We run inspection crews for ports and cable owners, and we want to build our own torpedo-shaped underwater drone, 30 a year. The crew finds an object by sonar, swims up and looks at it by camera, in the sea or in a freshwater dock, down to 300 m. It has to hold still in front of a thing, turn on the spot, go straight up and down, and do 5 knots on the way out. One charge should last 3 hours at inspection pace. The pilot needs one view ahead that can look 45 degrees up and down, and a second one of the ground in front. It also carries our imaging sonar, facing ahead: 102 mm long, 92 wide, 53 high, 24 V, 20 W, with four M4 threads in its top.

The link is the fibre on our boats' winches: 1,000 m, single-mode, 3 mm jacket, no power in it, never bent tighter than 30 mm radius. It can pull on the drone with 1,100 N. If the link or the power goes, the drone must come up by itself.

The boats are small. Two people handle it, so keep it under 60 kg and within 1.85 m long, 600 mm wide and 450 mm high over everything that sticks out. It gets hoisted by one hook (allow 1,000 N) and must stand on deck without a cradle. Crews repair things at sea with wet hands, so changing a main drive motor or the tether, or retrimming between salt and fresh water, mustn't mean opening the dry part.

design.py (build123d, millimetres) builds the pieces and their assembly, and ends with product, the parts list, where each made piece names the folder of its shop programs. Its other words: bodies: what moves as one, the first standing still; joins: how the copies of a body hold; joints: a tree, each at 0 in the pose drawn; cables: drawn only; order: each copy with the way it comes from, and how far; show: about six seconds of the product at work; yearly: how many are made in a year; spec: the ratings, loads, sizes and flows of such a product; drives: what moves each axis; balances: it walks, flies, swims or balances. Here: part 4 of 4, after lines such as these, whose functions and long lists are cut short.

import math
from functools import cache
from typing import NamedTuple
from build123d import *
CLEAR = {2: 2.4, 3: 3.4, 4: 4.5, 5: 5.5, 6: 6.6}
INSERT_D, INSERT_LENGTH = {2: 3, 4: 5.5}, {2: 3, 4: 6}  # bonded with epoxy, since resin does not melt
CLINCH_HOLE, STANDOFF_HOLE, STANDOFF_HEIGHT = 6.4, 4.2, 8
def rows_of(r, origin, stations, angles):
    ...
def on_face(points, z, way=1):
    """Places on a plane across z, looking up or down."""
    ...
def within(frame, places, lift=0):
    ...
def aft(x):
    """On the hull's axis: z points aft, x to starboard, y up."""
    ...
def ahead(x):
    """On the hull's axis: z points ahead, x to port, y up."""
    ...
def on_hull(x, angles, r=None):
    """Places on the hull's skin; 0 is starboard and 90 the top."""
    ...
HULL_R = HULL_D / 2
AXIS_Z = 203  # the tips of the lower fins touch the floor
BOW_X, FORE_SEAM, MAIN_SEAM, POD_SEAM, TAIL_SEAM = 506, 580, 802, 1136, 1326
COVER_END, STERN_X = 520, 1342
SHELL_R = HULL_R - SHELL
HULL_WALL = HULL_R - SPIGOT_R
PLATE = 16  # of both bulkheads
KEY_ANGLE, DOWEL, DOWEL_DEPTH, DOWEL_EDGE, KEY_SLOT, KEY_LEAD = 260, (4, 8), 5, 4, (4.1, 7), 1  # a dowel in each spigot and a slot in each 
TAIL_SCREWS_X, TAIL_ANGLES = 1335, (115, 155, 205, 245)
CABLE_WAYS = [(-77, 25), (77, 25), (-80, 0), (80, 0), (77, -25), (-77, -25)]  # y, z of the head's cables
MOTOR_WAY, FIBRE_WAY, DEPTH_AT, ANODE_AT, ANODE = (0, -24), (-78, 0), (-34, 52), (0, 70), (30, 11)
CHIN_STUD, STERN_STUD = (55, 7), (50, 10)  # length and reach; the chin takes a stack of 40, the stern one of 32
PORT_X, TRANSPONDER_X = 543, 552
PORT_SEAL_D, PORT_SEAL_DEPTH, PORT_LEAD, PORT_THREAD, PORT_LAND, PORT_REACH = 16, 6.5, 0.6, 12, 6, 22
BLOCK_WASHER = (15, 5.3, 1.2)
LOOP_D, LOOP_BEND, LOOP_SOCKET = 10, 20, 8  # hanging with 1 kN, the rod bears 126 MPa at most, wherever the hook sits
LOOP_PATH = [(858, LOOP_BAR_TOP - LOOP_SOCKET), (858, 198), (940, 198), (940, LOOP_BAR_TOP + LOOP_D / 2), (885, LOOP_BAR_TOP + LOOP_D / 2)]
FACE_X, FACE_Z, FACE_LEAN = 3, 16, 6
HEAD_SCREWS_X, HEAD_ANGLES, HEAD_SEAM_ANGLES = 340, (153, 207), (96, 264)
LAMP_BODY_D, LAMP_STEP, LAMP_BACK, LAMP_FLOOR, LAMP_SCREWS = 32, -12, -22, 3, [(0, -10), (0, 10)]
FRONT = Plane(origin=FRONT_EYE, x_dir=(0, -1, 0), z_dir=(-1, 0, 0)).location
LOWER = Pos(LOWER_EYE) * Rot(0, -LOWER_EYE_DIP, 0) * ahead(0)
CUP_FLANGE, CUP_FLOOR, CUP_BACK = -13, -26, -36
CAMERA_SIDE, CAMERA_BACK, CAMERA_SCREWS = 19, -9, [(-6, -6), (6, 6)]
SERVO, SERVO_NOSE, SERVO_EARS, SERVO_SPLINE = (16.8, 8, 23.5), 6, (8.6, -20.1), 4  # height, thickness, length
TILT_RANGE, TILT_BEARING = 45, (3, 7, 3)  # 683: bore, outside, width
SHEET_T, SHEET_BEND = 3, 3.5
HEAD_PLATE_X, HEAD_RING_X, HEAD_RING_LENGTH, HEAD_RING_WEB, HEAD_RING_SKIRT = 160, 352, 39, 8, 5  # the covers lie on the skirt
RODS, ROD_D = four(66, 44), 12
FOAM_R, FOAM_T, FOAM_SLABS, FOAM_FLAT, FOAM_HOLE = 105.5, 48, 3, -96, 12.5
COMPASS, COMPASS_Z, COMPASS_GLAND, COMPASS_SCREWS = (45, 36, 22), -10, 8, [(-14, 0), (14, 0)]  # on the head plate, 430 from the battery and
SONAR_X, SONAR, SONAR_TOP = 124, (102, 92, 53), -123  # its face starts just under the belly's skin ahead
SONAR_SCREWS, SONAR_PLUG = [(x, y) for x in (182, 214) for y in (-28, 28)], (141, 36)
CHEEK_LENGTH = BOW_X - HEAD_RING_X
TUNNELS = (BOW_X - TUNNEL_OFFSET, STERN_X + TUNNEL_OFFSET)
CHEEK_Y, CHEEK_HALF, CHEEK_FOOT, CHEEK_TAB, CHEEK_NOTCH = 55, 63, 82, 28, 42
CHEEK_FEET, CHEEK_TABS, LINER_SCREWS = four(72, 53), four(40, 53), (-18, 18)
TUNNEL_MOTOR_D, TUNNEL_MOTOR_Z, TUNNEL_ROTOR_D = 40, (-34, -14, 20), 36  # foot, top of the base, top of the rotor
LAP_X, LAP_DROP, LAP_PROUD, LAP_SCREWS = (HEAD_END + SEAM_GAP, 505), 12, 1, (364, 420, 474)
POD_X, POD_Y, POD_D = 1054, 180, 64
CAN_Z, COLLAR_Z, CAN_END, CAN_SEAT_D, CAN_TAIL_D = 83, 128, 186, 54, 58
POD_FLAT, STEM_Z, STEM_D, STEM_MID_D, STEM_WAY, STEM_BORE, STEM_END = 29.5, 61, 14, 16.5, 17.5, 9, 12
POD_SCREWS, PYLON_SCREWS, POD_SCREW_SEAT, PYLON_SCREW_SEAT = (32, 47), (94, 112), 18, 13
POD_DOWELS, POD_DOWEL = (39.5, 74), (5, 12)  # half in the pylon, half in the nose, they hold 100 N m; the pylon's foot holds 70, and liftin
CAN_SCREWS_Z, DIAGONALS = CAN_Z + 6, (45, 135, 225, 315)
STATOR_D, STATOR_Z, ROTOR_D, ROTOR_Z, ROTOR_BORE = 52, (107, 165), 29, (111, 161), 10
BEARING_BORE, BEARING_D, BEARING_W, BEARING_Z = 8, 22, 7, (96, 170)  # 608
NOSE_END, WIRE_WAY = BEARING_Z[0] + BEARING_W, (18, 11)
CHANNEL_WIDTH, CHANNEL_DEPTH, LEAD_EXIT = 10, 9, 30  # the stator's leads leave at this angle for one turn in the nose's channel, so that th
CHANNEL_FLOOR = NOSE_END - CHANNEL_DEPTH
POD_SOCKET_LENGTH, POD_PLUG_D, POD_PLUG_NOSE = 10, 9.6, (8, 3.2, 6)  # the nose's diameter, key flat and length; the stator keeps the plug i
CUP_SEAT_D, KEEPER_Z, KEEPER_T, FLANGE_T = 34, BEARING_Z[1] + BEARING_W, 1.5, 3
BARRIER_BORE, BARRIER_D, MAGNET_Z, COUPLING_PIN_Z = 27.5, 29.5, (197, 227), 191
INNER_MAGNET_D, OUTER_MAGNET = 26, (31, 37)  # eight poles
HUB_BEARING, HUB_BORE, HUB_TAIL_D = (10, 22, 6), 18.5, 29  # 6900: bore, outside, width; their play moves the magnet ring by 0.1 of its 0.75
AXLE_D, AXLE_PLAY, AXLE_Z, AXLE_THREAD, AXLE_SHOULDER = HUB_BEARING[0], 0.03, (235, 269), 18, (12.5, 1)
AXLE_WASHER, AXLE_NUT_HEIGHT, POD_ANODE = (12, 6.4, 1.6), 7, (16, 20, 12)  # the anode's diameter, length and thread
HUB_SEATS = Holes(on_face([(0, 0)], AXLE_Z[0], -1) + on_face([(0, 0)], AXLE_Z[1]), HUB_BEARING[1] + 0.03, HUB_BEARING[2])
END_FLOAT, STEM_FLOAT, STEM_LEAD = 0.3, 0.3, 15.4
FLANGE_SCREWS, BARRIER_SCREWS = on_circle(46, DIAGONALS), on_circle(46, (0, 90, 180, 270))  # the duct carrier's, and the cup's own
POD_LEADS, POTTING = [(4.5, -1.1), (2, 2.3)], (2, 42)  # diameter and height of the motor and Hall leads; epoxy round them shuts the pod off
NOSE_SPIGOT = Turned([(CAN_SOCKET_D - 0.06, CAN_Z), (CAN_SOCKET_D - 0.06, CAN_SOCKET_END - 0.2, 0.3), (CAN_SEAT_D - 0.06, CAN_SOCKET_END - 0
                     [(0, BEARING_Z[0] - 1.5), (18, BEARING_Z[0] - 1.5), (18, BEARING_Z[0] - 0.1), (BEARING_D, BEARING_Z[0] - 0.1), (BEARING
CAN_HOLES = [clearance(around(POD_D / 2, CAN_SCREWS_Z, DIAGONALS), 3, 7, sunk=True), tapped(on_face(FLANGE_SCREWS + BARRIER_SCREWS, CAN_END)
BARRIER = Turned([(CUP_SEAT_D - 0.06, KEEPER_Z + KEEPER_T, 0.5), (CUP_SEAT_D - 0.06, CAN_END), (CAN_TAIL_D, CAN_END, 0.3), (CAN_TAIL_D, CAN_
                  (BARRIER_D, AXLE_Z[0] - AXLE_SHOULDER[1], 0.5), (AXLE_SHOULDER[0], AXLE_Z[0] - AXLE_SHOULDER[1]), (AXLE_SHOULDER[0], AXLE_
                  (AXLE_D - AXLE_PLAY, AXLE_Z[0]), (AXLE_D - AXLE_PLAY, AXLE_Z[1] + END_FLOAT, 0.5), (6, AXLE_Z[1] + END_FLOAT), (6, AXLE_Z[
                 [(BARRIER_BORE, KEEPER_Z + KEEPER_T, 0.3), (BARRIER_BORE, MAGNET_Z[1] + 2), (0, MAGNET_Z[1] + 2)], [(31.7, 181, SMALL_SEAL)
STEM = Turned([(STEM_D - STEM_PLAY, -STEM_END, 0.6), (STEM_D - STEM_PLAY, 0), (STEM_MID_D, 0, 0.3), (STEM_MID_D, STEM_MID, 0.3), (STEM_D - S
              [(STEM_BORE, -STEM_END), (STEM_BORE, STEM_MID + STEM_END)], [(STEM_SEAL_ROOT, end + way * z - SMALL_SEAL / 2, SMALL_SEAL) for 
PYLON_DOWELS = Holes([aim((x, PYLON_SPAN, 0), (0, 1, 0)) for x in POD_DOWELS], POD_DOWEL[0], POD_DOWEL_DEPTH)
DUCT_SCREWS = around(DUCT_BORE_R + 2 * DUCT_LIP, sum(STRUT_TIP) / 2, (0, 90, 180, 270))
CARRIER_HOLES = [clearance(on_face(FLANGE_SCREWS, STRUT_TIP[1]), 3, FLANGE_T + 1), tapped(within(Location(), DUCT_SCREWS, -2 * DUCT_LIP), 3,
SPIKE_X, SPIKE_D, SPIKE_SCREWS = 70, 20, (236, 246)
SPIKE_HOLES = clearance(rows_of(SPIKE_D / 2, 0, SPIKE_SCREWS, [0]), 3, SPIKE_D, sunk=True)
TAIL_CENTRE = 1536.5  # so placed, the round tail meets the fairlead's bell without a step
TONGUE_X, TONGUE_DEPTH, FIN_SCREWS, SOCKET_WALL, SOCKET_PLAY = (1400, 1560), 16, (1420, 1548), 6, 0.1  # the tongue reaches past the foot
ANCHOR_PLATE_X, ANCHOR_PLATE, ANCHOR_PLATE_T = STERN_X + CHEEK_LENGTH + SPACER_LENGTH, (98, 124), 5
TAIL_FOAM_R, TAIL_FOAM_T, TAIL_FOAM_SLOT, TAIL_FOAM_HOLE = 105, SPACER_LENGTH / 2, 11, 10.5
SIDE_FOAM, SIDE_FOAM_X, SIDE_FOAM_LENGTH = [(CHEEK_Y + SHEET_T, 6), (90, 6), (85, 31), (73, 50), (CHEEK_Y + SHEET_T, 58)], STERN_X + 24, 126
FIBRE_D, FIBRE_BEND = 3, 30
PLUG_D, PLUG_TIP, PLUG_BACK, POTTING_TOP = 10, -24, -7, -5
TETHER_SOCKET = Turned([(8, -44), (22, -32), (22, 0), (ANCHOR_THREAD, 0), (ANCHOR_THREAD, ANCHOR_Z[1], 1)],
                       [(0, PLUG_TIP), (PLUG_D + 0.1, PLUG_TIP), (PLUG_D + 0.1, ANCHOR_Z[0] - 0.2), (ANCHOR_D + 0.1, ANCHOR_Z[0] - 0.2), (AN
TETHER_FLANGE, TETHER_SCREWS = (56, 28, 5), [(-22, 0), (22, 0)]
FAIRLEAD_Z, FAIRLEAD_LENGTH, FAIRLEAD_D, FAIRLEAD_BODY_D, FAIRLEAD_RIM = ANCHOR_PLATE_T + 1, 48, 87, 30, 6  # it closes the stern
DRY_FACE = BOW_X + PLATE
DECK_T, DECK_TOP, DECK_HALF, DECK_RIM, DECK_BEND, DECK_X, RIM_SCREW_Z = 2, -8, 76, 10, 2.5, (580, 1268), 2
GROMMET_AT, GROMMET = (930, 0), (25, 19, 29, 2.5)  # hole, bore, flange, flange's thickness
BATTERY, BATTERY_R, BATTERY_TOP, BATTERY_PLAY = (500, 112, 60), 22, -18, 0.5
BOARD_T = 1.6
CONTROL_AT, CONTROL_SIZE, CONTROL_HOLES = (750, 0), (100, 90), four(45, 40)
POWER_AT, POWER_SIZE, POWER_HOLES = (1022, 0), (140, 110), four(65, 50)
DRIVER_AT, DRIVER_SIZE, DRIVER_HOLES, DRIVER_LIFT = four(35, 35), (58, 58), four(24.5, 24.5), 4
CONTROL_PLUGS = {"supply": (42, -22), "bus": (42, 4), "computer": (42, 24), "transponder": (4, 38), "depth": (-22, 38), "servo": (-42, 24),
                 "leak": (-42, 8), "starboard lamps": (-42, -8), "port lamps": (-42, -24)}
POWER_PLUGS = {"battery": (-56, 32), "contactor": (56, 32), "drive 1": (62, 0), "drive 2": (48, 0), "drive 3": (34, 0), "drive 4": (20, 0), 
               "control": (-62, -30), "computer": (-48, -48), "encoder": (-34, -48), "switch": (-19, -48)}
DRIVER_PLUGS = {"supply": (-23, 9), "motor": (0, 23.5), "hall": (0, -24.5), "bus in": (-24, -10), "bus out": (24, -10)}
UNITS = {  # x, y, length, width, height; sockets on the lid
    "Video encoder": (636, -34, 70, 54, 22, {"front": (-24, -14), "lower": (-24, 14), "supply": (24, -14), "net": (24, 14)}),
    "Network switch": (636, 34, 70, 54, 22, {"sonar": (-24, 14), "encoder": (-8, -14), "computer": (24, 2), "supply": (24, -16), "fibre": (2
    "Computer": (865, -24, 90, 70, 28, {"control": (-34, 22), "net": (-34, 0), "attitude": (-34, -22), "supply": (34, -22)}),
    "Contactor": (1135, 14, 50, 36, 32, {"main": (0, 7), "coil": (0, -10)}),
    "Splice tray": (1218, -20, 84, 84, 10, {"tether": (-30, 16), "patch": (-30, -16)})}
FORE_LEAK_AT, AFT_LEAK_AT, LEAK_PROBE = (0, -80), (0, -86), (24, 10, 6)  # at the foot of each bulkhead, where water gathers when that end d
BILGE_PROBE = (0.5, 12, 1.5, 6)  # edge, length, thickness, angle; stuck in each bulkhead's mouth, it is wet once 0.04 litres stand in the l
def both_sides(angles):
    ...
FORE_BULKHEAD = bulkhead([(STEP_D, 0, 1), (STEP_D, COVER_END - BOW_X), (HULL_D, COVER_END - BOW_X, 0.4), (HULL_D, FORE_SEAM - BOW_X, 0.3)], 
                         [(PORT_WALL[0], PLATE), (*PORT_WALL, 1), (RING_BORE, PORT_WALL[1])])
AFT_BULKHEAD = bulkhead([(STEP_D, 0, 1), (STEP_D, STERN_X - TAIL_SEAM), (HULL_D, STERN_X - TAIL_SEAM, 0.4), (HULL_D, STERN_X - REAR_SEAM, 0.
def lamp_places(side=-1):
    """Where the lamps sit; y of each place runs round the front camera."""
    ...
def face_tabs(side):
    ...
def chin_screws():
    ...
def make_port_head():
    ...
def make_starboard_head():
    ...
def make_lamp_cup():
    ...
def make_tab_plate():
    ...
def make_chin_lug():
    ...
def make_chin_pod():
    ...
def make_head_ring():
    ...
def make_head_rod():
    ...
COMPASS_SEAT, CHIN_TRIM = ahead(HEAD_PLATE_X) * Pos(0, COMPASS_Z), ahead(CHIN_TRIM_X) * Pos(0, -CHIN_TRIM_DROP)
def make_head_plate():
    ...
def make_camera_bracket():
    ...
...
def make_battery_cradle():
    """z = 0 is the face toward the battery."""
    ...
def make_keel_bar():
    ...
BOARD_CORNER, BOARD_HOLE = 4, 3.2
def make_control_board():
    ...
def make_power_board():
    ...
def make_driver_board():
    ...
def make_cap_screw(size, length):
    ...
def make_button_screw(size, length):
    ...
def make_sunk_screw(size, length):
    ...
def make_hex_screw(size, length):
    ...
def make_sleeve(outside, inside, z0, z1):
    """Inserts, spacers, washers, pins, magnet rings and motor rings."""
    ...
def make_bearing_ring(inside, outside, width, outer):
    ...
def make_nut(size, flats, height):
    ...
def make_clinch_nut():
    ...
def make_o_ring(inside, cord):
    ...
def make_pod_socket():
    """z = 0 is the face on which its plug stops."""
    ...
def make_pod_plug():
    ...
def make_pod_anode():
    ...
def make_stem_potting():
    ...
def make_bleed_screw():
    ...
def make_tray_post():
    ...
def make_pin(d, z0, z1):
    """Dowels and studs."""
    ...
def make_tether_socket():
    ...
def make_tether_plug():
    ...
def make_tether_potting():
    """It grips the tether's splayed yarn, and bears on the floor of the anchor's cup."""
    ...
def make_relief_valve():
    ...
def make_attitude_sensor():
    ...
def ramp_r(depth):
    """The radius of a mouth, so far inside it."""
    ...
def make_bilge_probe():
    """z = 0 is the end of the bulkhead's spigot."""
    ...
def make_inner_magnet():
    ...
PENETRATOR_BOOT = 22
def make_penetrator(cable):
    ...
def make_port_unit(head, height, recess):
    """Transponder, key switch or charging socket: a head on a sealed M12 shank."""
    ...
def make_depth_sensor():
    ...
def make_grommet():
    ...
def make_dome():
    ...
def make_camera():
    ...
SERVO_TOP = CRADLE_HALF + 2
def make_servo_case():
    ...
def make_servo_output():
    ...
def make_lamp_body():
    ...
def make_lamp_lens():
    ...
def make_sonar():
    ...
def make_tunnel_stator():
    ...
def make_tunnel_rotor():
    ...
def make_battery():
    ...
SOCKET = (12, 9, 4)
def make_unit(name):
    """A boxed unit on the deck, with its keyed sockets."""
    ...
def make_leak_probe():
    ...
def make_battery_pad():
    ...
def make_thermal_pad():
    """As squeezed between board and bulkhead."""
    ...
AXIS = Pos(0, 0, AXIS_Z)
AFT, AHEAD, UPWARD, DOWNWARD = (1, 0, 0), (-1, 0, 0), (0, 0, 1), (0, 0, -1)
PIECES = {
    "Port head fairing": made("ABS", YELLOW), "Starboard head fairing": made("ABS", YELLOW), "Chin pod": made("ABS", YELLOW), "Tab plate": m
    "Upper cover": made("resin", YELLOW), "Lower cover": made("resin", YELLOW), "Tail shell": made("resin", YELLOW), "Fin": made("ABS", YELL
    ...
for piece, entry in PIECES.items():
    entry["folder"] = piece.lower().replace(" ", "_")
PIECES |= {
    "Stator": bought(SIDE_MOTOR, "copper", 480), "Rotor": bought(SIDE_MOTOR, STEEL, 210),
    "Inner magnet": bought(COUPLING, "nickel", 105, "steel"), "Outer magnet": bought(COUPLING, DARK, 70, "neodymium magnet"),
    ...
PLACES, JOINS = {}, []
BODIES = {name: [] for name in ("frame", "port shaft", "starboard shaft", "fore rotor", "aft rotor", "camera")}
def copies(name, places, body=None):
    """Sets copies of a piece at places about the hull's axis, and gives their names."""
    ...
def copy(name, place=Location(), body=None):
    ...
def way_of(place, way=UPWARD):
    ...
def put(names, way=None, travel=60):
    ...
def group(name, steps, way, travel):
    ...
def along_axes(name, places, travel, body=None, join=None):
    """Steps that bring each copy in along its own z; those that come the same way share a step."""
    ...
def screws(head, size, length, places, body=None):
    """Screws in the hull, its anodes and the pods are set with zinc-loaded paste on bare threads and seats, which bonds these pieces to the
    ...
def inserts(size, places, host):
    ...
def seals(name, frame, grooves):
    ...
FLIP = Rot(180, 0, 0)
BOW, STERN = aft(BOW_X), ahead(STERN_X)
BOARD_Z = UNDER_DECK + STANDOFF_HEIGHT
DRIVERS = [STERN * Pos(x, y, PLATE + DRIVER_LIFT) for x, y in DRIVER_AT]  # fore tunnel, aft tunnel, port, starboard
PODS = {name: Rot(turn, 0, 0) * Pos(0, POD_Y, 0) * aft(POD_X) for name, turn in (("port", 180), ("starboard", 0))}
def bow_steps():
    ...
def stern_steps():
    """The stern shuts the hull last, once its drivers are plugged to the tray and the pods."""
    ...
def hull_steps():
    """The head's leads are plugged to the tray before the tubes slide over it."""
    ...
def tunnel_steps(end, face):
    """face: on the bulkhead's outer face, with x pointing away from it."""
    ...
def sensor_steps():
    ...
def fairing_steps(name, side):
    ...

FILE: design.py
def head_steps():
    ring = ahead(HEAD_RING_X)
    frame = put(copy("Head ring", ring)) + put(copies("Head rod", within(ring, on_face(RODS, HEAD_RING_WEB))), AHEAD, 50) + screws("Cap", 5, 20, within(ring, on_face(RODS, 0, -1)))
    steps = group("head frame", frame, AHEAD, 40) + screws("Cap", 5, 16, within(ring, on_face(CHEEK_TABS, HEAD_RING_WEB)))
    slabs = [copy("Ring foam", aft(HEAD_RING_X - HEAD_RING_LENGTH)), *copies("Head foam", [aft(HEAD_RING_X - HEAD_RING_LENGTH - (k + 1) * FOAM_T) for k in range(FOAM_SLABS)])]
    JOINS.extend([a, b, "glue"] for a, b in zip(slabs, ["Head ring-1", *slabs]))  # bonded to the ring and to each other
    steps += [step for slab in slabs for step in put(slab, AHEAD, 190)]
    steps += group("sensors", sensor_steps(), AHEAD, 130) + screws("Cap", 5, 16, within(ahead(HEAD_PLATE_X), on_face(RODS, 0)))
    steps += fairing_steps("Port head fairing", -1) + fairing_steps("Starboard head fairing", 1)
    steps += screws("Button", 4, 10, on_hull(HEAD_SCREWS_X, both_sides(HEAD_ANGLES))) + screws("Countersunk", 4, 10, on_hull(HEAD_SCREWS_X, both_sides(HEAD_SEAM_ANGLES)))
    steps += screws("Countersunk", 4, 10, face_tabs(-1))
    steps += put(copy("Chin pod"), DOWNWARD, 100) + screws("Countersunk", 4, 10, chin_screws())
    lower = copy("Lower cover")
    steps += group("lower cover", put(lower) + inserts(4, lap_screws(SHELL_R), lower), DOWNWARD, 160) + put(copy("Upper cover"), UPWARD, 160)
    return steps + screws("Button", 4, 10, cover_screws(1) + cover_screws(-1) + lap_screws(HULL_R + LAP_PROUD))


def anchor_steps():
    start, plate, steps = STERN_X + CHEEK_LENGTH, aft(ANCHOR_PLATE_X), []
    for turn, cheek in ((Location(), "Tunnel cheek-3"), (FLIP, "Tunnel cheek-4")):
        strips = copies("Side foam", [turn * Pos(SIDE_FOAM_X + SIDE_FOAM_LENGTH / 2, 0, 0) * Rot(0, roll, 0) * aft(0) for roll in (0, 180)])
        JOINS.extend([strip, cheek, "glue"] for strip in strips)
        steps += put(strips, way_of(turn, (0, 1, 0)), 20)
    steps += put(copies("Spacer", within(aft(start), on_face(CHEEK_TABS, 0))), AFT, 20)
    steps += put(copy("Tail foam", aft(start)), AFT, 110) + put(copy("Stern foam", aft(start + TAIL_FOAM_T)), AFT, 110)
    anchor = put(copy("Anchor plate", plate)) + put(copy("Tether socket", plate), AHEAD, 30) + screws("Cap", 4, 10, within(plate, on_face(TETHER_SCREWS, ANCHOR_PLATE_T)))
    anchor += along_axes("Tip foam", [plate * Pos(0, 0, ANCHOR_PLATE_T)], 30, join=("Anchor plate-1", "glue"))
    return steps + group("anchor", anchor, AFT, 60) + screws("Cap", 5, 110, within(plate, on_face(CHEEK_TABS, ANCHOR_PLATE_T)))  # they pass their nuts by 10


def tether_steps():
    """The yarn is potted with the cup upright and open, where it is seen to be wetted; the plug goes on once the epoxy has cured.
    The fairlead stays on the tether; both come off from astern with a pin spanner, and nothing else is opened."""
    plate = aft(ANCHOR_PLATE_X)
    anchor, plug, potting = (copy(f"Tether {name}", plate) for name in ("anchor", "plug", "potting"))
    JOINS.extend([[plug, anchor, "glue"], [potting, anchor, "glue"]])
    return group("tether", put(anchor) + [{"put": [potting], "in_place": "poured"}] + put(plug, AHEAD, 15), AFT, 90) + put(copy("Tether fairlead", plate * Pos(0, 0, FAIRLEAD_Z)), AFT, 60)


def tail_steps():
    """Each half comes from astern, between the tunnel's cheek and the propeller's nut, and then closes sideways."""
    steps = []
    for name, turn in (("port", 0), ("starboard", 180)):
        side = Rot(turn, 0, 0)
        shell = copy("Tail shell", side)
        half = put(shell) + inserts(4, [side * TAIL_CLAMPS[1] * FLIP], shell)
        for angle in DIAGONALS[1:3]:
            half += put(copy("Fin", fin_place(angle + turn)), way_of(fin_place(angle + turn), (0, 1, 0)), 30)
        half += screws("Button", 4, 16, within(side, socket_places(HULL_R - TONGUE_DEPTH - SOCKET_WALL)))
        steps += [{"group": f"{name} tail", "steps": half}, {"put": [f"@{name} tail"], "path": [way_of(side, (0, -CHEEK_Y - 2 * SHEET_T, 0)), [330, 0, 0]]}]
    steps += screws("Countersunk", 4, 10, on_hull(TAIL_SCREWS_X, both_sides(TAIL_ANGLES)))
    return steps + screws("Cap", 4, 12, [side * TAIL_CLAMPS[0] * Pos(0, 0, 6) for side in (Location(), FLIP)])


def mount_steps(name):
    """The stem is potted round the socket's pigtail on the bench and goes on with the nose; the long screws, run in by hand, line the pylon up while its own two are tightened."""
    at = PODS[name]
    outboard, inboard = way_of(at, AFT), way_of(at, AHEAD)
    foot, seat = at * Pos(HULL_R - POD_Y, 0, 0), at * Pos(WIRE_WAY[0], 0, CHANNEL_FLOOR)
    stem, frame = foot * Pos(-HULL_WALL, 0, STEM_Z) * TILT, foot * Plane(origin=(0, 0, 0), x_dir=(0, 0, 1), z_dir=(0, 1, 0)).location
    pylon, nose, insert, plug = copy("Pylon", frame), copy("Pod nose", at), copy("Pod socket", seat), copy("Pod plug", seat)
    tube, potting = copy("Cable stem", stem), copy("Stem potting", stem * Rot(0, 0, 180 * (name == "port")))
    # A bead of soft polyurethane under its shoulder lets the stem tilt, but brings it away with the nose, so that it never pulls on the potted leads.
    JOINS.extend([[potting, tube, "glue"], [tube, nose, "glue"], [insert, nose, "glue"], [plug, insert, "press"]])
    dowels = along_axes("Pod dowel", within(frame, PYLON_DOWELS.places, -POD_DOWEL[1] / 2), 15, join=(pylon, "press"))
    steps = group(f"{name} pylon", put(pylon) + dowels, outboard, 30) + screws("Cap", 5, 25, within(foot, rows_of(PYLON_SCREW_SEAT, 0, PYLON_SCREWS, [0])))
    potted = group(f"{name} stem", put(tube) + [{"put": [potting], "in_place": "poured"}] + seals("Stem seal", stem, STEM.grooves), inboard, 30)
    steps += group(f"{name} nose", put(nose) + potted + put(insert, AFT, 30) + seals("Nose seal", at, NOSE_SPIGOT.grooves), outboard, 80)
    return steps + screws("Cap", 5, 100, within(at, rows_of(POD_SCREW_SEAT, 0, POD_SCREWS, [0]))) + put(plug, AFT, 20)


def pod_steps(name):
    """The motor goes on from astern, once its leads are plugged to the nose; it comes off again by four screws, with the hull shut."""
    at, body = PODS[name], f"{name} shaft"
    outboard = way_of(at, AFT)
    can, stator = copy("Motor can", at), copy("Stator", at)
    shaft, rotor, inner, outer = (copy(piece, at, body) for piece in ("Motor shaft", "Rotor", "Inner magnet", "Outer magnet"))
    bearings = [(copy("Bearing inner ring", at * Pos(0, 0, z), body), copy("Bearing outer ring", at * Pos(0, 0, z))) for z in BEARING_Z]
    propeller, pin = copy(f"{name.title()} propeller", at, body), copy("Coupling pin", at * Pos(-6, 0, COUPLING_PIN_Z) * TILT, body)
    wet = [[copy("Hub bearing inner ring", seat), copy("Hub bearing outer ring", seat, body)] for seat in within(at, HUB_SEATS.places, -HUB_BEARING[2])]
    # Stator and rotor are bonded with retaining compound, the outer magnet ring and the hub bearings' outer rings with epoxy.
    JOINS.extend([[stator, can, "glue"], [rotor, shaft, "glue"], [pin, shaft, "press"], [outer, propeller, "glue"], [bearings[1][1], can, "press"],
                  *([ring, shaft, "press"] for ring, _ in bearings), *([ring, propeller, "glue"] for _, ring in wet)])
    steps = put(can) + put(stator, AHEAD, 100) + put(list(bearings[1]), AFT, 30)
    steps += group(f"{name} rotor", put(shaft) + put(rotor, AHEAD, 80) + put(list(bearings[0]), AHEAD, 15), AHEAD, 140)
    steps += put(copy("Bearing keeper", at * Pos(0, 0, KEEPER_Z)), AFT, 40) + put(inner, AFT, 40) + put(pin, outboard, 30)
    steps += group(f"{name} cup", put(copy("Barrier cup", at)) + seals("Cup seal", at, BARRIER.grooves[:1]), AFT, 60)
    steps += screws("Countersunk", 3, 10, within(at, on_face(BARRIER_SCREWS, CAN_END + FLANGE_T)))
    steps += put(copy("Duct carrier", at), AFT, 170) + screws("Cap", 3, 12, within(at, CARRIER_HOLES[0].places))
    spike = at * Pos(SPIKE_X, 0)
    duct = put(copy("Duct", at)) + put(copy("Spike", spike), outboard, 20) + screws("Countersunk", 3, 20, within(spike, SPIKE_HOLES.places))
    steps += group(f"{name} duct", duct, AFT, 120) + screws("Countersunk", 3, 16, within(at, DUCT_SCREWS))
    steps += group(f"{name} propeller", put(propeller) + put(wet[0], AHEAD, 60) + put(wet[1], AFT, 20) + put(outer, AHEAD, 40), AFT, 100)
    washer = at * Pos(0, 0, AXLE_Z[1] + END_FLOAT)
    nut = washer * Pos(0, 0, AXLE_WASHER[2])
    steps += put(copy("Axle washer", washer), AFT, 25) + put(copy("Axle nut", nut), AFT, 25) + put(copy("Pod anode", nut * Pos(0, 0, AXLE_NUT_HEIGHT)), AFT, 20)
    return mount_steps(name) + group(f"{name} motor", steps, AFT, 60) + screws("Countersunk", 3, 10, within(at, CAN_HOLES[0].places))


ORDER = (bow_steps() + tunnel_steps("fore", Pos(BOW_X, 0, 0) * Rot(0, 0, 180)) + head_steps() + hull_steps()
         + pod_steps("port") + pod_steps("starboard") + stern_steps() + tail_steps() + tether_steps())


def xyz(place):
    return [round(v, 2) + 0.0 for v in (AXIS * place).position]


def lead(d, colour, *points, radius=0):
    """A cable along straight runs between the points, with bends of 3.3 diameters' radius or more."""
    points = [p.position if isinstance(p, Location) else Vector(p) for p in points]
    ways = [(b - a).normalized() for a, b in zip(points, points[1:])]
    radius, stops = max(radius, 3.3 * d), [(points[0], ways[0])]
    for corner, before, after in zip(points[1:], ways, ways[1:]):
        tangent = radius * math.tan(math.radians(before.get_angle(after)) / 2)
        stops += [(corner - before * tangent, before), (corner + after * tangent, after)]
    stops.append((points[-1], ways[-1]))
    return {"d": d, "finish": f"{colour} rubber", "through": [["frame", xyz(Pos(p)), [round(v, 4) + 0.0 for v in way]] for p, way in stops]}


def socket(unit, name):
    x, y, _, _, height, plugs = UNITS[unit]
    return Vector(x, y, DECK_TOP + height + SOCKET[2]) + Vector(plugs[name])

def control(name):
    return Vector(*CONTROL_AT, BOARD_Z + BOARD_T) + Vector(CONTROL_PLUGS[name])


def power(name):
    return Vector(*POWER_AT, BOARD_Z + BOARD_T) + Vector(POWER_PLUGS[name])


def down_to(plug, height):
    """The end of a run that comes along at this height and drops into an upright plug."""
    return [Vector(plug.X, plug.Y, height), plug]


def up_from(plug, height):
    return down_to(plug, height)[::-1]


def patch(d, colour, start, end, height, radius=0):
    return lead(d, colour, *up_from(start, height), *down_to(end, height), radius=radius)


def into_driver(k, name, run=34):
    return [DRIVERS[k] * Pos(*DRIVER_PLUGS[name], BOARD_T + z) for z in (run, 0)]


SLACK_X, SLACK_Z = (1202, 1258), (16, 66)


def over_deck(k, name, y, pitch):
    """The end of a run to a motor driver: one turn over the deck's rear end lets the stern be drawn out by 180 to reach the plugs."""
    (front, rear), (low, high) = SLACK_X, SLACK_Z
    turn = [(front - 16, 0, high), (rear, 0, high), (rear, 0.3, low), (front, 0.7, low), (front, 1, high), (rear + 8, 1, high)]
    return [*((x, y + share * pitch, z) for x, share, z in turn), *into_driver(k, name, 22)]


def head_run(way, start, height, plug):
    """From a unit in the head through the foam, past the tunnel and through the bulkhead to its plug."""
    y, z = CABLE_WAYS[way]
    return lead(5, "black", *start, (DRY_FACE + 13, y, z), (DRY_FACE + 44, 0.4 * y, height), *down_to(plug, height))


def from_cup(eye, way, x):
    return [eye * Pos(0, 0, CUP_FLOOR), eye * Pos(0, 0, CUP_BACK - PENETRATOR_BOOT - 18), (x, *CABLE_WAYS[way])]


def lamp_back(side, k, offset, run):
    return [lamp_places(side)[k] * Pos(offset, 0, LAMP_BACK - z) for z in (0, run)]


def pod_run(name, k, d, colour, shift, plug, lane):
    at, side = PODS[name], -1 if name == "port" else 1
    stations = [(WIRE_WAY[0], CHANNEL_FLOOR - POD_SOCKET_LENGTH), (WIRE_WAY[0], STEM_Z), (DECK_HALF + 4 - POD_Y, STEM_Z)]
    x = POD_X + STEM_Z
    return lead(d, colour, *[at * Pos(r, side * shift, z) for r, z in stations], (x + 22 - 3 * shift, side * (DECK_HALF - 2), 42), *over_deck(k, plug, side * lane, side * (d + 1)))


def pod_loop(name, d, colour, r):
    """From the stator's face once round the nose's channel, and into the side of the plug."""
    at, low = PODS[name], NOSE_END - CHANNEL_DEPTH / 2 + 0.5
    end = 360 - math.degrees(math.acos((r ** 2 + WIRE_WAY[0] ** 2 - (POD_PLUG_D / 2) ** 2) / (2 * r * WIRE_WAY[0])))
    stops, count = [], 7
    for k in range(count + 1):
        turn, rest = at * Rot(0, 0, LEAD_EXIT + (end - LEAD_EXIT) * k / count), max(0, 1 - k / 2)
        drop, step = STATOR_Z[0] - low, r * math.radians(end - LEAD_EXIT) / count
        stops.append(["frame", xyz(turn * Pos(r, 0, low + drop * rest ** 2)), way_of(turn, Vector(0, step, -drop * rest).normalized())])
    return {"d": d, "finish": f"{colour} rubber", "through": stops}


def from_probe(face, at, side, run=0):
    return face * Pos(at[0] + side, at[1], PLATE + LEAK_PROBE[2] + run)


def bilge_lead(face, shape, at, way):
    """From a bulkhead's leak probe along its floor to the bilge probe."""
    edge, length, thickness, _ = BILGE_PROBE
    end = (0, thickness / 2 - ramp_r(edge + length), shape.outside[-1][1] - edge - length)
    return lead(1.2, "grey", from_probe(face, at, way[0][0]), *(face * Pos(point) for point in (*way, end)))


TETHER_END = (2180, 0, 20)  # it goes on for 1,000 m to the boat's winch
STERN_TIP = TAIL_CENTRE + HULL_R
MOTOR_EXIT = TUNNEL_MOTOR_D / 2
PIGTAIL_X = ANCHOR_PLATE_X + TETHER_SOCKET.outside[0][1]
# Rails: the battery gives 48 V (39 to 54.6) and 30 A at most. On the power board a 35 A fuse feeds the drives and a 5 A fuse of its own the converters, so a fault of a drive leaves control, video and transponder alive.
#   Charging: 54.6 V and 4 A at the socket on the starboard side, through a 10 A fuse and a 12 A diode, which sheds its 2 W into three layers of copper.
#   These three are blade fuses for 58 V that break 1,000 A; the pack gives 860 A into a short, and its protection board backs them up.
#   48 V drive rail, 27 A: behind the contactor and its precharge resistor; four driver boards, each on an XT30 lead of 2 x 1.5 mm2 with its own fuse, 15 A for a pod and 7.5 A for a tunnel.
#   24 V, 5 A, from the power board: control board, lamps (dimmed there, a 2 A fuse for each pair) and transponder (1 A fuse), 2.85 A in all.
#   A second 24 V, 5 A, from the power board: network switch, and through it the sonar, 1 A.
#   12 V, 5 A, from the power board: computer (and through it the attitude sensor), video encoder with both cameras, and contactor coil, 1.8 A.
#   5 V, 5 A, from the control board: tilt servo (1.5 A fuse) and depth sensor (0.5 A fuse).
#   The controller has a converter of its own, behind a diode and 100 uF, and so rides out a short outside the hull until that lead's fuse opens.
#   Its 3.3 V feeds the hull's pressure sensor and reads the leak probes, the aft pair by a fourth core of the bus lead.
#   On each board, plugs of different voltage or use differ in series or in their number of pins.
# Motors: port and starboard (10 A, Hall sensors) on drivers 3 and 4, through their cable stems and a plug in each nose; fore and aft tunnel (4 A rated, commutated by their back voltage) on drivers 1 and 2,
#   through the bulkheads; the tilt servo on the control board's servo plug. There are no brakes and no fans.
#   The drivers share one CAN bus. All five controllers run on 16 MHz crystals; 120 ohms end the bus on the control board, and on driver 1, whose solder jumper is bridged.
# Stop: the control board holds the contactor's coil; a lost link or the pilot's stop drops it, and the vehicle floats up. After a leak the tunnels first drive it to the surface.
#   A magnet held to the key switch under the fore bulkhead turns the converters, and so everything, on or off.
# Leads are threaded through stems and penetrators with their crimped contacts, and their plug housings clipped on afterwards; the plugs in the hull and the ties are left out
CABLES = [
    head_run(0, from_cup(FRONT, 0, HEAD_PLATE_X - 16), 38, socket("Video encoder", "front")),
    head_run(1, from_cup(LOWER, 1, HEAD_PLATE_X - 16), 45, socket("Video encoder", "lower")),
    head_run(2, [*lamp_back(-1, 0, 3, 26), (HEAD_PLATE_X - 30, *CABLE_WAYS[2])], 58, control("port lamps")),
    head_run(3, [*lamp_back(1, 0, 3, 26), (HEAD_PLATE_X - 30, *CABLE_WAYS[3])], 58, control("starboard lamps")),
    head_run(4, [(*SONAR_PLUG, SONAR_TOP + 14), (*SONAR_PLUG, -72), (HEAD_PLATE_X - 22, *CABLE_WAYS[4])], 38, socket("Network switch", "sonar")),
    head_run(5, [*(COMPASS_SEAT * Pos(COMPASS[0] / 2 + COMPASS_GLAND + run, 0, COMPASS[2] / 2) for run in (0, 10)), (HEAD_PLATE_X - COMPASS[2] / 2, *CABLE_WAYS[5])], 51, socket("Computer", "attitude")),
    *(lead(3, "black", *lamp_back(side, 0, -3, 18), (84, side * 62, FACE_Z), *lamp_back(side, 1, 0, 18)[::-1]) for side in (-1, 1)),
    lead(5, "black", (TUNNELS[0] + MOTOR_EXIT, *MOTOR_WAY), (548, *MOTOR_WAY), (548, 0, 36), (590, -8, 75), (1130, -2, 75), *over_deck(0, "motor", -2, 6)),
    lead(5, "black", (TUNNELS[1] - MOTOR_EXIT, *MOTOR_WAY), (TAIL_SEAM - 39.6, *MOTOR_WAY), *into_driver(1, "motor")),
    *(pod_run(name, k, d, colour, shift, plug, lane) for k, name in enumerate(PODS, 2) for (d, shift), colour, plug, lane in zip(POD_LEADS, ("black", "grey"), ("motor", "hall"), (46, 38))),
    *(pod_loop(name, d, colour, r) for name in PODS for (d, _), colour, r in zip(POD_LEADS, ("black", "grey"), (20, 15.5))),
    lead(FIBRE_D, "dark grey", TETHER_END, (STERN_TIP + 275, 0, 0), (ANCHOR_PLATE_X + PLUG_BACK, 0, 0), radius=FIBRE_BEND),
    lead(FIBRE_D, "dark grey", (PIGTAIL_X, 0, 0), (PIGTAIL_X - 32, 0, 0), (PIGTAIL_X - 32, *FIBRE_WAY), (TAIL_SEAM - 22, *FIBRE_WAY), (1250, -64, 34),
         (1110, -64, 49), (1110, -2, 49), *down_to(socket("Splice tray", "tether"), 49), radius=FIBRE_BEND),
    patch(2, "yellow", socket("Splice tray", "patch"), socket("Network switch", "fibre"), 70, FIBRE_BEND),
    patch(7, "red", Vector(*GROMMET_AT, BATTERY_TOP), power("battery"), 40),
    patch(7, "red", power("contactor"), socket("Contactor", "main"), 56), patch(2.5, "blue", power("coil"), socket("Contactor", "coil"), 42),
    *(lead(5, "red", *up_from(power(f"drive {k + 1}"), z), *over_deck(k, "supply", y, 6)) for k, (y, z) in enumerate(((10, 50), (-29, 56), (-16, 62), (23, 68)))),
    lead(4, "red", BOW * port_place("charge") * Pos(0, 0, -PORT_REACH), (PORT_X, 56, 0), (DECK_X[0] - 8, 66, 24), (940, 66, 24), *down_to(power("charge"), 24)),
    *(lead(1.4, colour, BOW * port_place("key") * Pos(pin, 0, -PORT_REACH), (PORT_X - pin, 0, -66), (558, pin - 6, -42), (558, pin - 6, 64), *down_to(power("key") + Vector(0, pin), 64))
      for colour, pin in (("blue", -1), ("black", 1))),
    patch(4.5, "orange", power("control"), control("supply"), 50), patch(3.5, "orange", power("computer"), socket("Computer", "supply"), 42),
    patch(3.5, "orange", power("encoder"), socket("Video encoder", "supply"), 56), patch(3.5, "orange", power("switch"), socket("Network switch", "supply"), 62),
    patch(4, "blue", socket("Video encoder", "net"), socket("Network switch", "encoder"), 36), patch(4, "blue", socket("Computer", "net"), socket("Network switch", "computer"), 44),
    patch(3, "grey", socket("Computer", "control"), control("computer"), 38),
    lead(3, "grey", BOW * port_place("transponder") * Pos(0, 0, -PORT_REACH), (TRANSPONDER_X, 0, 75), (600, 24, 66), *down_to(control("transponder"), 66)),
    lead(3, "grey", (BOW_X + 10, *DEPTH_AT), (PORT_X, *DEPTH_AT), (600, -10, 28), *down_to(control("depth"), 28)),
    lead(2, "grey", from_probe(BOW, FORE_LEAK_AT, 9), from_probe(BOW, FORE_LEAK_AT, 9, 8), (558, 6, -50), (558, 6, 22), *down_to(control("leak"), 22)),
    lead(2, "grey", from_probe(STERN, AFT_LEAK_AT, -9), from_probe(STERN, AFT_LEAK_AT, -9, 22), *into_driver(0, "bus out", 22)),
    bilge_lead(BOW, FORE_BULKHEAD, FORE_LEAK_AT, [(-9, -80, 44), (0, -85.5, 58), (0, -90.8, 66), (0, -90.8, 92)]), bilge_lead(STERN, AFT_BULKHEAD, AFT_LEAK_AT, [(9, -86, 29), (0, -90.8, 39)]),
    lead(2, "grey", (BOW_X + 10, *CABLE_WAYS[0]), (DRY_FACE + 26, *CABLE_WAYS[0]), (DECK_X[0] - 2, -56, 34), *down_to(control("servo"), 34)),
    lead(3, "green", *up_from(control("bus"), 40), (1120, 58, 40), *over_deck(3, "bus in", 58, 4)),
    *(lead(3, "green", *into_driver(a, "bus out", run)[::-1], *into_driver(b, "bus in", run)) for a, b, run in ((3, 2, 22), (2, 1, 26), (1, 0, 30))),
    lead(1, "orange", FRONT * Pos(SERVO_TOP + 10, SERVO[1] / 2, -12), FRONT * Pos(SERVO_TOP + 10, 12, -12), FRONT * Pos(0, 12, -18), FRONT * Pos(0, 1, -20), FRONT * Pos(0, 1, CUP_FLOOR)),
    lead(2, "black", LOWER * Pos(0, 0, CAMERA_BACK), LOWER * Pos(0, 0, CUP_FLOOR)),
    {"d": 0.6, "finish": "orange rubber", "through": [[body, xyz(FRONT * Pos(0, y, z)), way_of(FRONT, way)] for body, y, z, way in (
        ("camera", 0, CAMERA_BACK, DOWNWARD), ("camera", -3, -15, (0, -1, 0)), ("frame", -3, -20, (0, 1, 0)), ("frame", 0, CUP_FLOOR, DOWNWARD))]}]

if __name__ == "__main__":
    assembly = Compound(children=[
        *[place * make_port_head() for place in PLACES["Port head fairing"]],  # Port head fairing
        *[place * make_starboard_head() for place in PLACES["Starboard head fairing"]],  # Starboard head fairing
        *[place * make_tab_plate() for place in PLACES["Tab plate"]],  # Tab plate
        *[place * make_chin_lug() for place in PLACES["Chin lug"]],  # Chin lug
        *[place * make_lamp_cup() for place in PLACES["Lamp cup"]],  # Lamp cup
        *[place * make_chin_pod() for place in PLACES["Chin pod"]],  # Chin pod
        *[place * make_upper_cover() for place in PLACES["Upper cover"]],  # Upper cover
        *[place * make_lower_cover() for place in PLACES["Lower cover"]],  # Lower cover
        *[place * make_tail_shell() for place in PLACES["Tail shell"]],  # Tail shell
        *[place * make_fin() for place in PLACES["Fin"]],  # Fin
        *[place * make_head_ring() for place in PLACES["Head ring"]],  # Head ring
        *[place * make_head_rod() for place in PLACES["Head rod"]],  # Head rod
        *[place * make_head_plate() for place in PLACES["Head plate"]],  # Head plate
        *[place * make_camera_bracket() for place in PLACES["Camera bracket"]],  # Camera bracket
        *[place * make_spacer() for place in PLACES["Spacer"]],  # Spacer
        *[place * make_head_foam() for place in PLACES["Head foam"]],  # Head foam
        *[place * make_ring_foam() for place in PLACES["Ring foam"]],  # Ring foam
        *[place * make_crown_foam() for place in PLACES["Crown foam"]],  # Crown foam
        *[place * make_tail_foam() for place in PLACES["Tail foam"]],  # Tail foam
        *[place * make_stern_foam() for place in PLACES["Stern foam"]],  # Stern foam
        *[place * make_tip_foam() for place in PLACES["Tip foam"]],  # Tip foam
        *[place * make_side_foam() for place in PLACES["Side foam"]],  # Side foam
        *[place * make_camera_cup() for place in PLACES["Camera cup"]],  # Camera cup
        *[place * make_dome_ring() for place in PLACES["Dome ring"]],  # Dome ring
        *[place * make_tilt_yoke() for place in PLACES["Tilt yoke"]],  # Tilt yoke
        *[place * make_camera_cradle() for place in PLACES["Camera cradle"]],  # Camera cradle
        *[place * make_camera_post() for place in PLACES["Camera post"]],  # Camera post
        *[place * make_tunnel_cheek() for place in PLACES["Tunnel cheek"]],  # Tunnel cheek
        *[place * make_tunnel_liner() for place in PLACES["Tunnel liner"]],  # Tunnel liner
        *[place * make_fore_propeller() for place in PLACES["Fore propeller"]],  # Fore propeller
        *[place * make_aft_propeller() for place in PLACES["Aft propeller"]],  # Aft propeller
        *[place * make_fore_bulkhead() for place in PLACES["Fore bulkhead"]],  # Fore bulkhead
        *[place * make_aft_bulkhead() for place in PLACES["Aft bulkhead"]],  # Aft bulkhead
        *[place * make_fore_tube() for place in PLACES["Fore tube"]],  # Fore tube
        *[place * make_centre_tube() for place in PLACES["Centre tube"]],  # Centre tube
        *[place * make_rear_tube() for place in PLACES["Rear tube"]],  # Rear tube
        *[place * make_main_ring() for place in PLACES["Main ring"]],  # Main ring
        *[place * make_pod_ring() for place in PLACES["Pod ring"]],  # Pod ring
        *[place * make_vent_plug() for place in PLACES["Vent plug"]],  # Vent plug
        *[place * make_seam_link() for place in PLACES["Seam link"]],  # Seam link
        *[place * make_trim_plate() for place in PLACES["Trim plate"]],  # Trim plate
        *[place * make_trim_shim() for place in PLACES["Trim shim"]],  # Trim shim
        *[place * make_band() for place in PLACES["Band"]],  # Band
        *[place * make_band_block() for place in PLACES["Band block"]],  # Band block
        *[place * make_band_end_bar() for place in PLACES["Band end bar"]],  # Band end bar
        *[place * make_loop_bar() for place in PLACES["Loop bar"]],  # Loop bar
        *[place * make_lifting_loop() for place in PLACES["Lifting loop"]],  # Lifting loop
        *[place * make_pod_nose() for place in PLACES["Pod nose"]],  # Pod nose
        *[place * make_motor_can() for place in PLACES["Motor can"]],  # Motor can
        *[place * make_motor_shaft() for place in PLACES["Motor shaft"]],  # Motor shaft
        *[place * make_bearing_keeper() for place in PLACES["Bearing keeper"]],  # Bearing keeper
        *[place * make_barrier_cup() for place in PLACES["Barrier cup"]],  # Barrier cup
        *[place * make_cable_stem() for place in PLACES["Cable stem"]],  # Cable stem
        *[place * make_pylon() for place in PLACES["Pylon"]],  # Pylon
        *[place * make_duct_carrier() for place in PLACES["Duct carrier"]],  # Duct carrier
        *[place * make_duct() for place in PLACES["Duct"]],  # Duct
        *[place * make_spike() for place in PLACES["Spike"]],  # Spike
        *[place * make_port_propeller() for place in PLACES["Port propeller"]],  # Port propeller
        *[place * make_starboard_propeller() for place in PLACES["Starboard propeller"]],  # Starboard propeller
        *[place * make_anchor_plate() for place in PLACES["Anchor plate"]],  # Anchor plate
        *[place * make_tether_anchor() for place in PLACES["Tether anchor"]],  # Tether anchor
        *[place * make_tether_fairlead() for place in PLACES["Tether fairlead"]],  # Tether fairlead
        *[place * make_deck() for place in PLACES["Deck"]],  # Deck
        *[place * make_battery_cradle() for place in PLACES["Battery cradle"]],  # Battery cradle
        *[place * make_keel_bar() for place in PLACES["Keel bar"]],  # Keel bar
        *[place * make_control_board() for place in PLACES["Control board"]],  # Control board
        *[place * make_power_board() for place in PLACES["Power board"]],  # Power board
        *[place * make_driver_board() for place in PLACES["Driver board"]],  # Driver board
        *[place * make_sleeve(STATOR_D - 0.06, ROTOR_D + 1, *STATOR_Z) for place in PLACES["Stator"]],  # Stator
        *[place * make_sleeve(ROTOR_D, ROTOR_BORE, *ROTOR_Z) for place in PLACES["Rotor"]],  # Rotor
        *[place * make_inner_magnet() for place in PLACES["Inner magnet"]],  # Inner magnet
        *[place * make_sleeve(*OUTER_MAGNET[::-1], *MAGNET_Z) for place in PLACES["Outer magnet"]],  # Outer magnet
        *[place * make_bearing_ring(BEARING_BORE, BEARING_D, BEARING_W, False) for place in PLACES["Bearing inner ring"]],  # Bearing inner ring
        *[place * make_bearing_ring(BEARING_BORE, BEARING_D, BEARING_W, True) for place in PLACES["Bearing outer ring"]],  # Bearing outer ring
        *[place * make_bearing_ring(*TILT_BEARING, False) for place in PLACES["Tilt bearing inner ring"]],  # Tilt bearing inner ring
        *[place * make_bearing_ring(*TILT_BEARING, True) for place in PLACES["Tilt bearing outer ring"]],  # Tilt bearing outer ring
        *[place * make_bearing_ring(*HUB_BEARING, False) for place in PLACES["Hub bearing inner ring"]],  # Hub bearing inner ring
        *[place * make_bearing_ring(*HUB_BEARING, True) for place in PLACES["Hub bearing outer ring"]],  # Hub bearing outer ring
        *[place * make_sleeve(*AXLE_WASHER[:2], 0, AXLE_WASHER[2]) for place in PLACES["Axle washer"]],  # Axle washer
        *[place * make_pin(POD_DOWEL[0], 0, POD_DOWEL[1]) for place in PLACES["Pod dowel"]],  # Pod dowel
        *[place * make_pod_socket() for place in PLACES["Pod socket"]],  # Pod socket
        *[place * make_pod_plug() for place in PLACES["Pod plug"]],  # Pod plug
        *[place * make_nut(6, 10, AXLE_NUT_HEIGHT) for place in PLACES["Axle nut"]],  # Axle nut
        *[place * make_pod_anode() for place in PLACES["Pod anode"]],  # Pod anode
        *[place * make_stem_potting() for place in PLACES["Stem potting"]],  # Stem potting
        *[place * make_sleeve(*BLOCK_WASHER[:2], 0, BLOCK_WASHER[2]) for place in PLACES["Block washer"]],  # Block washer
        *[place * make_pin(DOWEL[0], 0, DOWEL[1]) for place in PLACES["Dowel"]],  # Dowel
        *[place * make_pin(5, -CHIN_STUD[0], 0) for place in PLACES["Chin stud"]],  # Chin stud
        *[place * make_pin(5, -STERN_STUD[0], 0) for place in PLACES["Stern stud"]],  # Stern stud
        *[place * make_sleeve(10, 5.3, 0, 1) for place in PLACES["Trim washer"]],  # Trim washer
        *[place * make_nut(5, 8, 6.2) for place in PLACES["Trim nut"]],  # Trim nut
        *[place * make_tray_post() for place in PLACES["Tray post"]],  # Tray post
        *[place * make_tether_socket() for place in PLACES["Tether socket"]],  # Tether socket
        *[place * make_tether_plug() for place in PLACES["Tether plug"]],  # Tether plug
        *[place * make_tether_potting() for place in PLACES["Tether potting"]],  # Tether potting
        *[place * make_relief_valve() for place in PLACES["Relief valve"]],  # Relief valve
        *[place * make_sleeve(3, 1.8, 0, 12) for place in PLACES["Coupling pin"]],  # Coupling pin
        *[place * make_sleeve(3, 0, 0, 8) for place in PLACES["Tilt pin"]],  # Tilt pin
        *[place * make_tunnel_stator() for place in PLACES["Tunnel stator"]],  # Tunnel stator
        *[place * make_tunnel_rotor() for place in PLACES["Tunnel rotor"]],  # Tunnel rotor
        *[place * make_servo_case() for place in PLACES["Servo case"]],  # Servo case
        *[place * make_servo_output() for place in PLACES["Servo output"]],  # Servo output
        *[place * make_camera() for place in PLACES["Camera"]],  # Camera
        *[place * make_dome() for place in PLACES["Dome"]],  # Dome
        *[place * make_lamp_body() for place in PLACES["Lamp"]],  # Lamp
        *[place * make_lamp_lens() for place in PLACES["Lamp lens"]],  # Lamp lens
        *[place * make_sonar() for place in PLACES["Sonar"]],  # Sonar
        *[place * make_port_unit(50, 37, 0) for place in PLACES["Transponder"]],  # Transponder
        *[place * make_port_unit(30, 2.5, 14) for place in PLACES["Key switch"]],  # Key switch
        *[place * make_depth_sensor() for place in PLACES["Depth sensor"]],  # Depth sensor
        *[place * make_port_unit(30, 4, 14) for place in PLACES["Charging socket"]],  # Charging socket
        *[place * make_bleed_screw() for place in PLACES["Bleed screw"]],  # Bleed screw
        *[place * make_penetrator(5) for place in PLACES["Penetrator"]],  # Penetrator
        *[place * make_penetrator(FIBRE_D) for place in PLACES["Fibre penetrator"]],  # Fibre penetrator
        *[place * make_sleeve(ANODE[0], CLEAR[5], 0, ANODE[1]) for place in PLACES["Anode"]],  # Anode
        *[place * make_battery() for place in PLACES["Battery"]],  # Battery
        *[place * make_battery_pad() for place in PLACES["Battery pad"]],  # Battery pad
        *[place * make_grommet() for place in PLACES["Grommet"]],  # Grommet
        *[place * make_leak_probe() for place in PLACES["Leak probe"]],  # Leak probe
        *[place * make_bilge_probe() for place in PLACES["Bilge probe"]],  # Bilge probe
        *[place * make_thermal_pad() for place in PLACES["Thermal pad"]],  # Thermal pad
        *[place * make_sleeve(6, BOARD_HOLE, 0, DRIVER_LIFT) for place in PLACES["Board spacer"]],  # Board spacer
        *[place * make_sleeve(STANDOFF_HOLE, 3, 0, STANDOFF_HEIGHT) for place in PLACES["Standoff"]],  # Standoff
        *[place * make_clinch_nut() for place in PLACES["Clinch nut"]],  # Clinch nut
        *[place * make_sleeve(INSERT_D[2], 2, -INSERT_LENGTH[2], 0) for place in PLACES["Insert M2"]],  # Insert M2
        *[place * make_sleeve(INSERT_D[4], 4, -INSERT_LENGTH[4], 0) for place in PLACES["Insert M4"]],  # Insert M4
        *[place * make_o_ring(203, 3.5) for place in PLACES["Hull seal"]],  # Hull seal
        *[place * make_o_ring(71, 2) for place in PLACES["Dome seal"]],  # Dome seal
        *[place * make_o_ring(50, 2) for place in PLACES["Nose seal"]],  # Nose seal
        *[place * make_o_ring(31, 1.5) for place in PLACES["Cup seal"]],  # Cup seal
        *[place * make_o_ring(11.5, 1.5) for place in PLACES["Stem seal"]],  # Stem seal
        *[place * make_o_ring(13.5, 1.5) for place in PLACES["Vent seal"]],  # Vent seal
        *[place * make_unit("Video encoder") for place in PLACES["Video encoder"]],  # Video encoder
        *[place * make_unit("Network switch") for place in PLACES["Network switch"]],  # Network switch
        *[place * make_unit("Computer") for place in PLACES["Computer"]],  # Computer
        *[place * make_attitude_sensor() for place in PLACES["Attitude sensor"]],  # Attitude sensor
        *[place * make_unit("Contactor") for place in PLACES["Contactor"]],  # Contactor
        *[place * make_unit("Splice tray") for place in PLACES["Splice tray"]],  # Splice tray
        *[place * make_cap_screw(3, 12) for place in PLACES["Cap screw M3x12"]],  # Cap screw M3x12
        *[place * make_cap_screw(5, 20) for place in PLACES["Cap screw M5x20"]],  # Cap screw M5x20
        *[place * make_cap_screw(5, 16) for place in PLACES["Cap screw M5x16"]],  # Cap screw M5x16
        *[place * make_cap_screw(5, 12) for place in PLACES["Cap screw M5x12"]],  # Cap screw M5x12
        *[place * make_cap_screw(3, 10) for place in PLACES["Cap screw M3x10"]],  # Cap screw M3x10
        *[place * make_cap_screw(3, 8) for place in PLACES["Cap screw M3x8"]],  # Cap screw M3x8
        *[place * make_cap_screw(2, 6) for place in PLACES["Cap screw M2x6"]],  # Cap screw M2x6
        *[place * make_cap_screw(4, 8) for place in PLACES["Cap screw M4x8"]],  # Cap screw M4x8
        *[place * make_cap_screw(2, 4) for place in PLACES["Cap screw M2x4"]],  # Cap screw M2x4
        *[place * make_cap_screw(4, 10) for place in PLACES["Cap screw M4x10"]],  # Cap screw M4x10
        *[place * make_cap_screw(5, 100) for place in PLACES["Cap screw M5x100"]],  # Cap screw M5x100
        *[place * make_cap_screw(5, 110) for place in PLACES["Cap screw M5x110"]],  # Cap screw M5x110
        *[place * make_hex_screw(5, 20) for place in PLACES["Hex screw M5x20"]],  # Hex screw M5x20
        *[place * make_cap_screw(5, 10) for place in PLACES["Cap screw M5x10"]],  # Cap screw M5x10
        *[place * make_sunk_screw(4, 10) for place in PLACES["Countersunk screw M4x10"]],  # Countersunk screw M4x10
        *[place * make_button_screw(4, 8) for place in PLACES["Button screw M4x8"]],  # Button screw M4x8
        *[place * make_button_screw(4, 10) for place in PLACES["Button screw M4x10"]],  # Button screw M4x10
        *[place * make_button_screw(3, 6) for place in PLACES["Button screw M3x6"]],  # Button screw M3x6
        *[place * make_cap_screw(5, 25) for place in PLACES["Cap screw M5x25"]],  # Cap screw M5x25
        *[place * make_button_screw(4, 12) for place in PLACES["Button screw M4x12"]],  # Button screw M4x12
        *[place * make_sunk_screw(5, 12) for place in PLACES["Countersunk screw M5x12"]],  # Countersunk screw M5x12
        *[place * make_button_screw(5, 25) for place in PLACES["Button screw M5x25"]],  # Button screw M5x25
        *[place * make_button_screw(5, 20) for place in PLACES["Button screw M5x20"]],  # Button screw M5x20
        *[place * make_button_screw(5, 14) for place in PLACES["Button screw M5x14"]],  # Button screw M5x14
        *[place * make_button_screw(5, 16) for place in PLACES["Button screw M5x16"]],  # Button screw M5x16
        *[place * make_cap_screw(4, 20) for place in PLACES["Cap screw M4x20"]],  # Cap screw M4x20
        *[place * make_sunk_screw(3, 16) for place in PLACES["Countersunk screw M3x16"]],  # Countersunk screw M3x16
        *[place * make_sunk_screw(3, 20) for place in PLACES["Countersunk screw M3x20"]],  # Countersunk screw M3x20
        *[place * make_sunk_screw(3, 10) for place in PLACES["Countersunk screw M3x10"]],  # Countersunk screw M3x10
        *[place * make_button_screw(3, 10) for place in PLACES["Button screw M3x10"]],  # Button screw M3x10
        *[place * make_button_screw(4, 16) for place in PLACES["Button screw M4x16"]],  # Button screw M4x16
        *[place * make_cap_screw(4, 12) for place in PLACES["Cap screw M4x12"]],  # Cap screw M4x12
    ])

# At 5 knots a side propeller takes its motor's 1.4 Nm at about 2,450 rpm and pushes with 85 N; the hull's drag is about 80 N. A tunnel pushes with 40 N at 0.43 Nm and 3,000 rpm.
# The peak torques are what the drivers' current limits give: 10 A for a pod, which its plug bears, and 5.7 A for a tunnel.
SIDE_TORQUE, TUNNEL_TORQUE, PROPELLER_SPEED = 1.4, 0.5, 3000 * 6

product = {
    "name": "Underwater inspection vehicle",
    "yearly": 30,
    "pieces": PIECES,
    "bodies": BODIES,
    "joins": JOINS,
    "joints": [
        *({"name": f"{name} thruster", "type": "hinge", "on": "frame", "moves": f"{name} shaft", "at": xyz(at * Pos(0, 0, BEARING_Z[1])), "axis": list(AFT)} for name, at in PODS.items()),
        *({"name": f"{end} tunnel", "type": "hinge", "on": "frame", "moves": f"{end} rotor", "at": xyz(Pos(x, 0, 0)), "axis": list(UPWARD)} for end, x in zip(("fore", "aft"), TUNNELS)),
        {"name": "camera tilt", "type": "hinge", "on": "frame", "moves": "camera", "at": xyz(FRONT), "axis": [0, 1, 0], "range": [-TILT_RANGE, TILT_RANGE]}],
    "drives": [
        *({"joint": f"{name} thruster", "by": [f"Stator-{k}", f"Rotor-{k}"], "rated": SIDE_TORQUE, "peak": SIDE_TORQUE, "speed": PROPELLER_SPEED} for k, name in enumerate(PODS, 1)),
        *({"joint": f"{end} tunnel", "by": [f"Tunnel stator-{k}", f"Tunnel rotor-{k}"], "rated": TUNNEL_TORQUE, "peak": 0.8, "speed": PROPELLER_SPEED} for k, end in enumerate(("fore", "aft"), 1)),
        {"joint": "camera tilt", "by": ["Servo case-1", "Servo output-1"], "rated": 0.1, "peak": 0.28, "speed": 30}],
    "cables": CABLES,
    "order": ORDER,
    "balances": True,  # it swims: no control keeps it upright, its trim does; set down on deck, it tips half a degree onto its chin
    "show": [
        {"move": {"fore tunnel": 720, "aft tunnel": -720}, "seconds": 1.5, "steady": True},
        {"move": {"port thruster": 1080, "starboard thruster": -1080}, "seconds": 2, "steady": True},
        {"light": True, "seconds": 0.5},
        {"move": {"camera tilt": -TILT_RANGE, "port thruster": 1440, "starboard thruster": -720}, "seconds": 1.5},
        {"move": {"camera tilt": TILT_RANGE, "fore tunnel": 0, "aft tunnel": 0}, "seconds": 2}],
    # Trim: 51.68 kg with cables against 50.97 litres of seawater leaves 5.5 N of lift; the centre of mass lies 12 under the centre of buoyancy, below the lifting loop, and rights it with 6.1 N m at most.
    # The stacks hold 2.2 kg; for 10 N of payload, 0.5 kg comes off in the chin and 0.63 at the stern, which in fresh water leaves 3 N of lift. A shim takes 0.4 N of lift and changes the pitch by 2 degrees.
    # In a turn both shafts' torques roll it the same way, so the controller holds their sum to 1 N m: 9 degrees of heel, at 11 N m of yaw.
    "spec": {
        "size": [1647, None, None], "grams": 50000, "volts": 48, "watts": 320, "run_hours": 3, "ip": 68,  # watts: the mean at inspection speed
        "loads": [{"on": "Lifting loop-1", "newtons": 1000, "way": list(UPWARD), "at": [LOOP_PATH[1][0] + LOOP_BEND, 0, AXIS_Z + LOOP_PATH[1][1]]},
                  {"on": "Tether anchor-1", "newtons": 1100, "way": list(AFT)},
                  *({"in": wall, "bar": 30} for wall in ("Centre tube-1", "Motor can-1", "Barrier cup-1", "Camera cup-1"))]}}  # the sea presses from outside
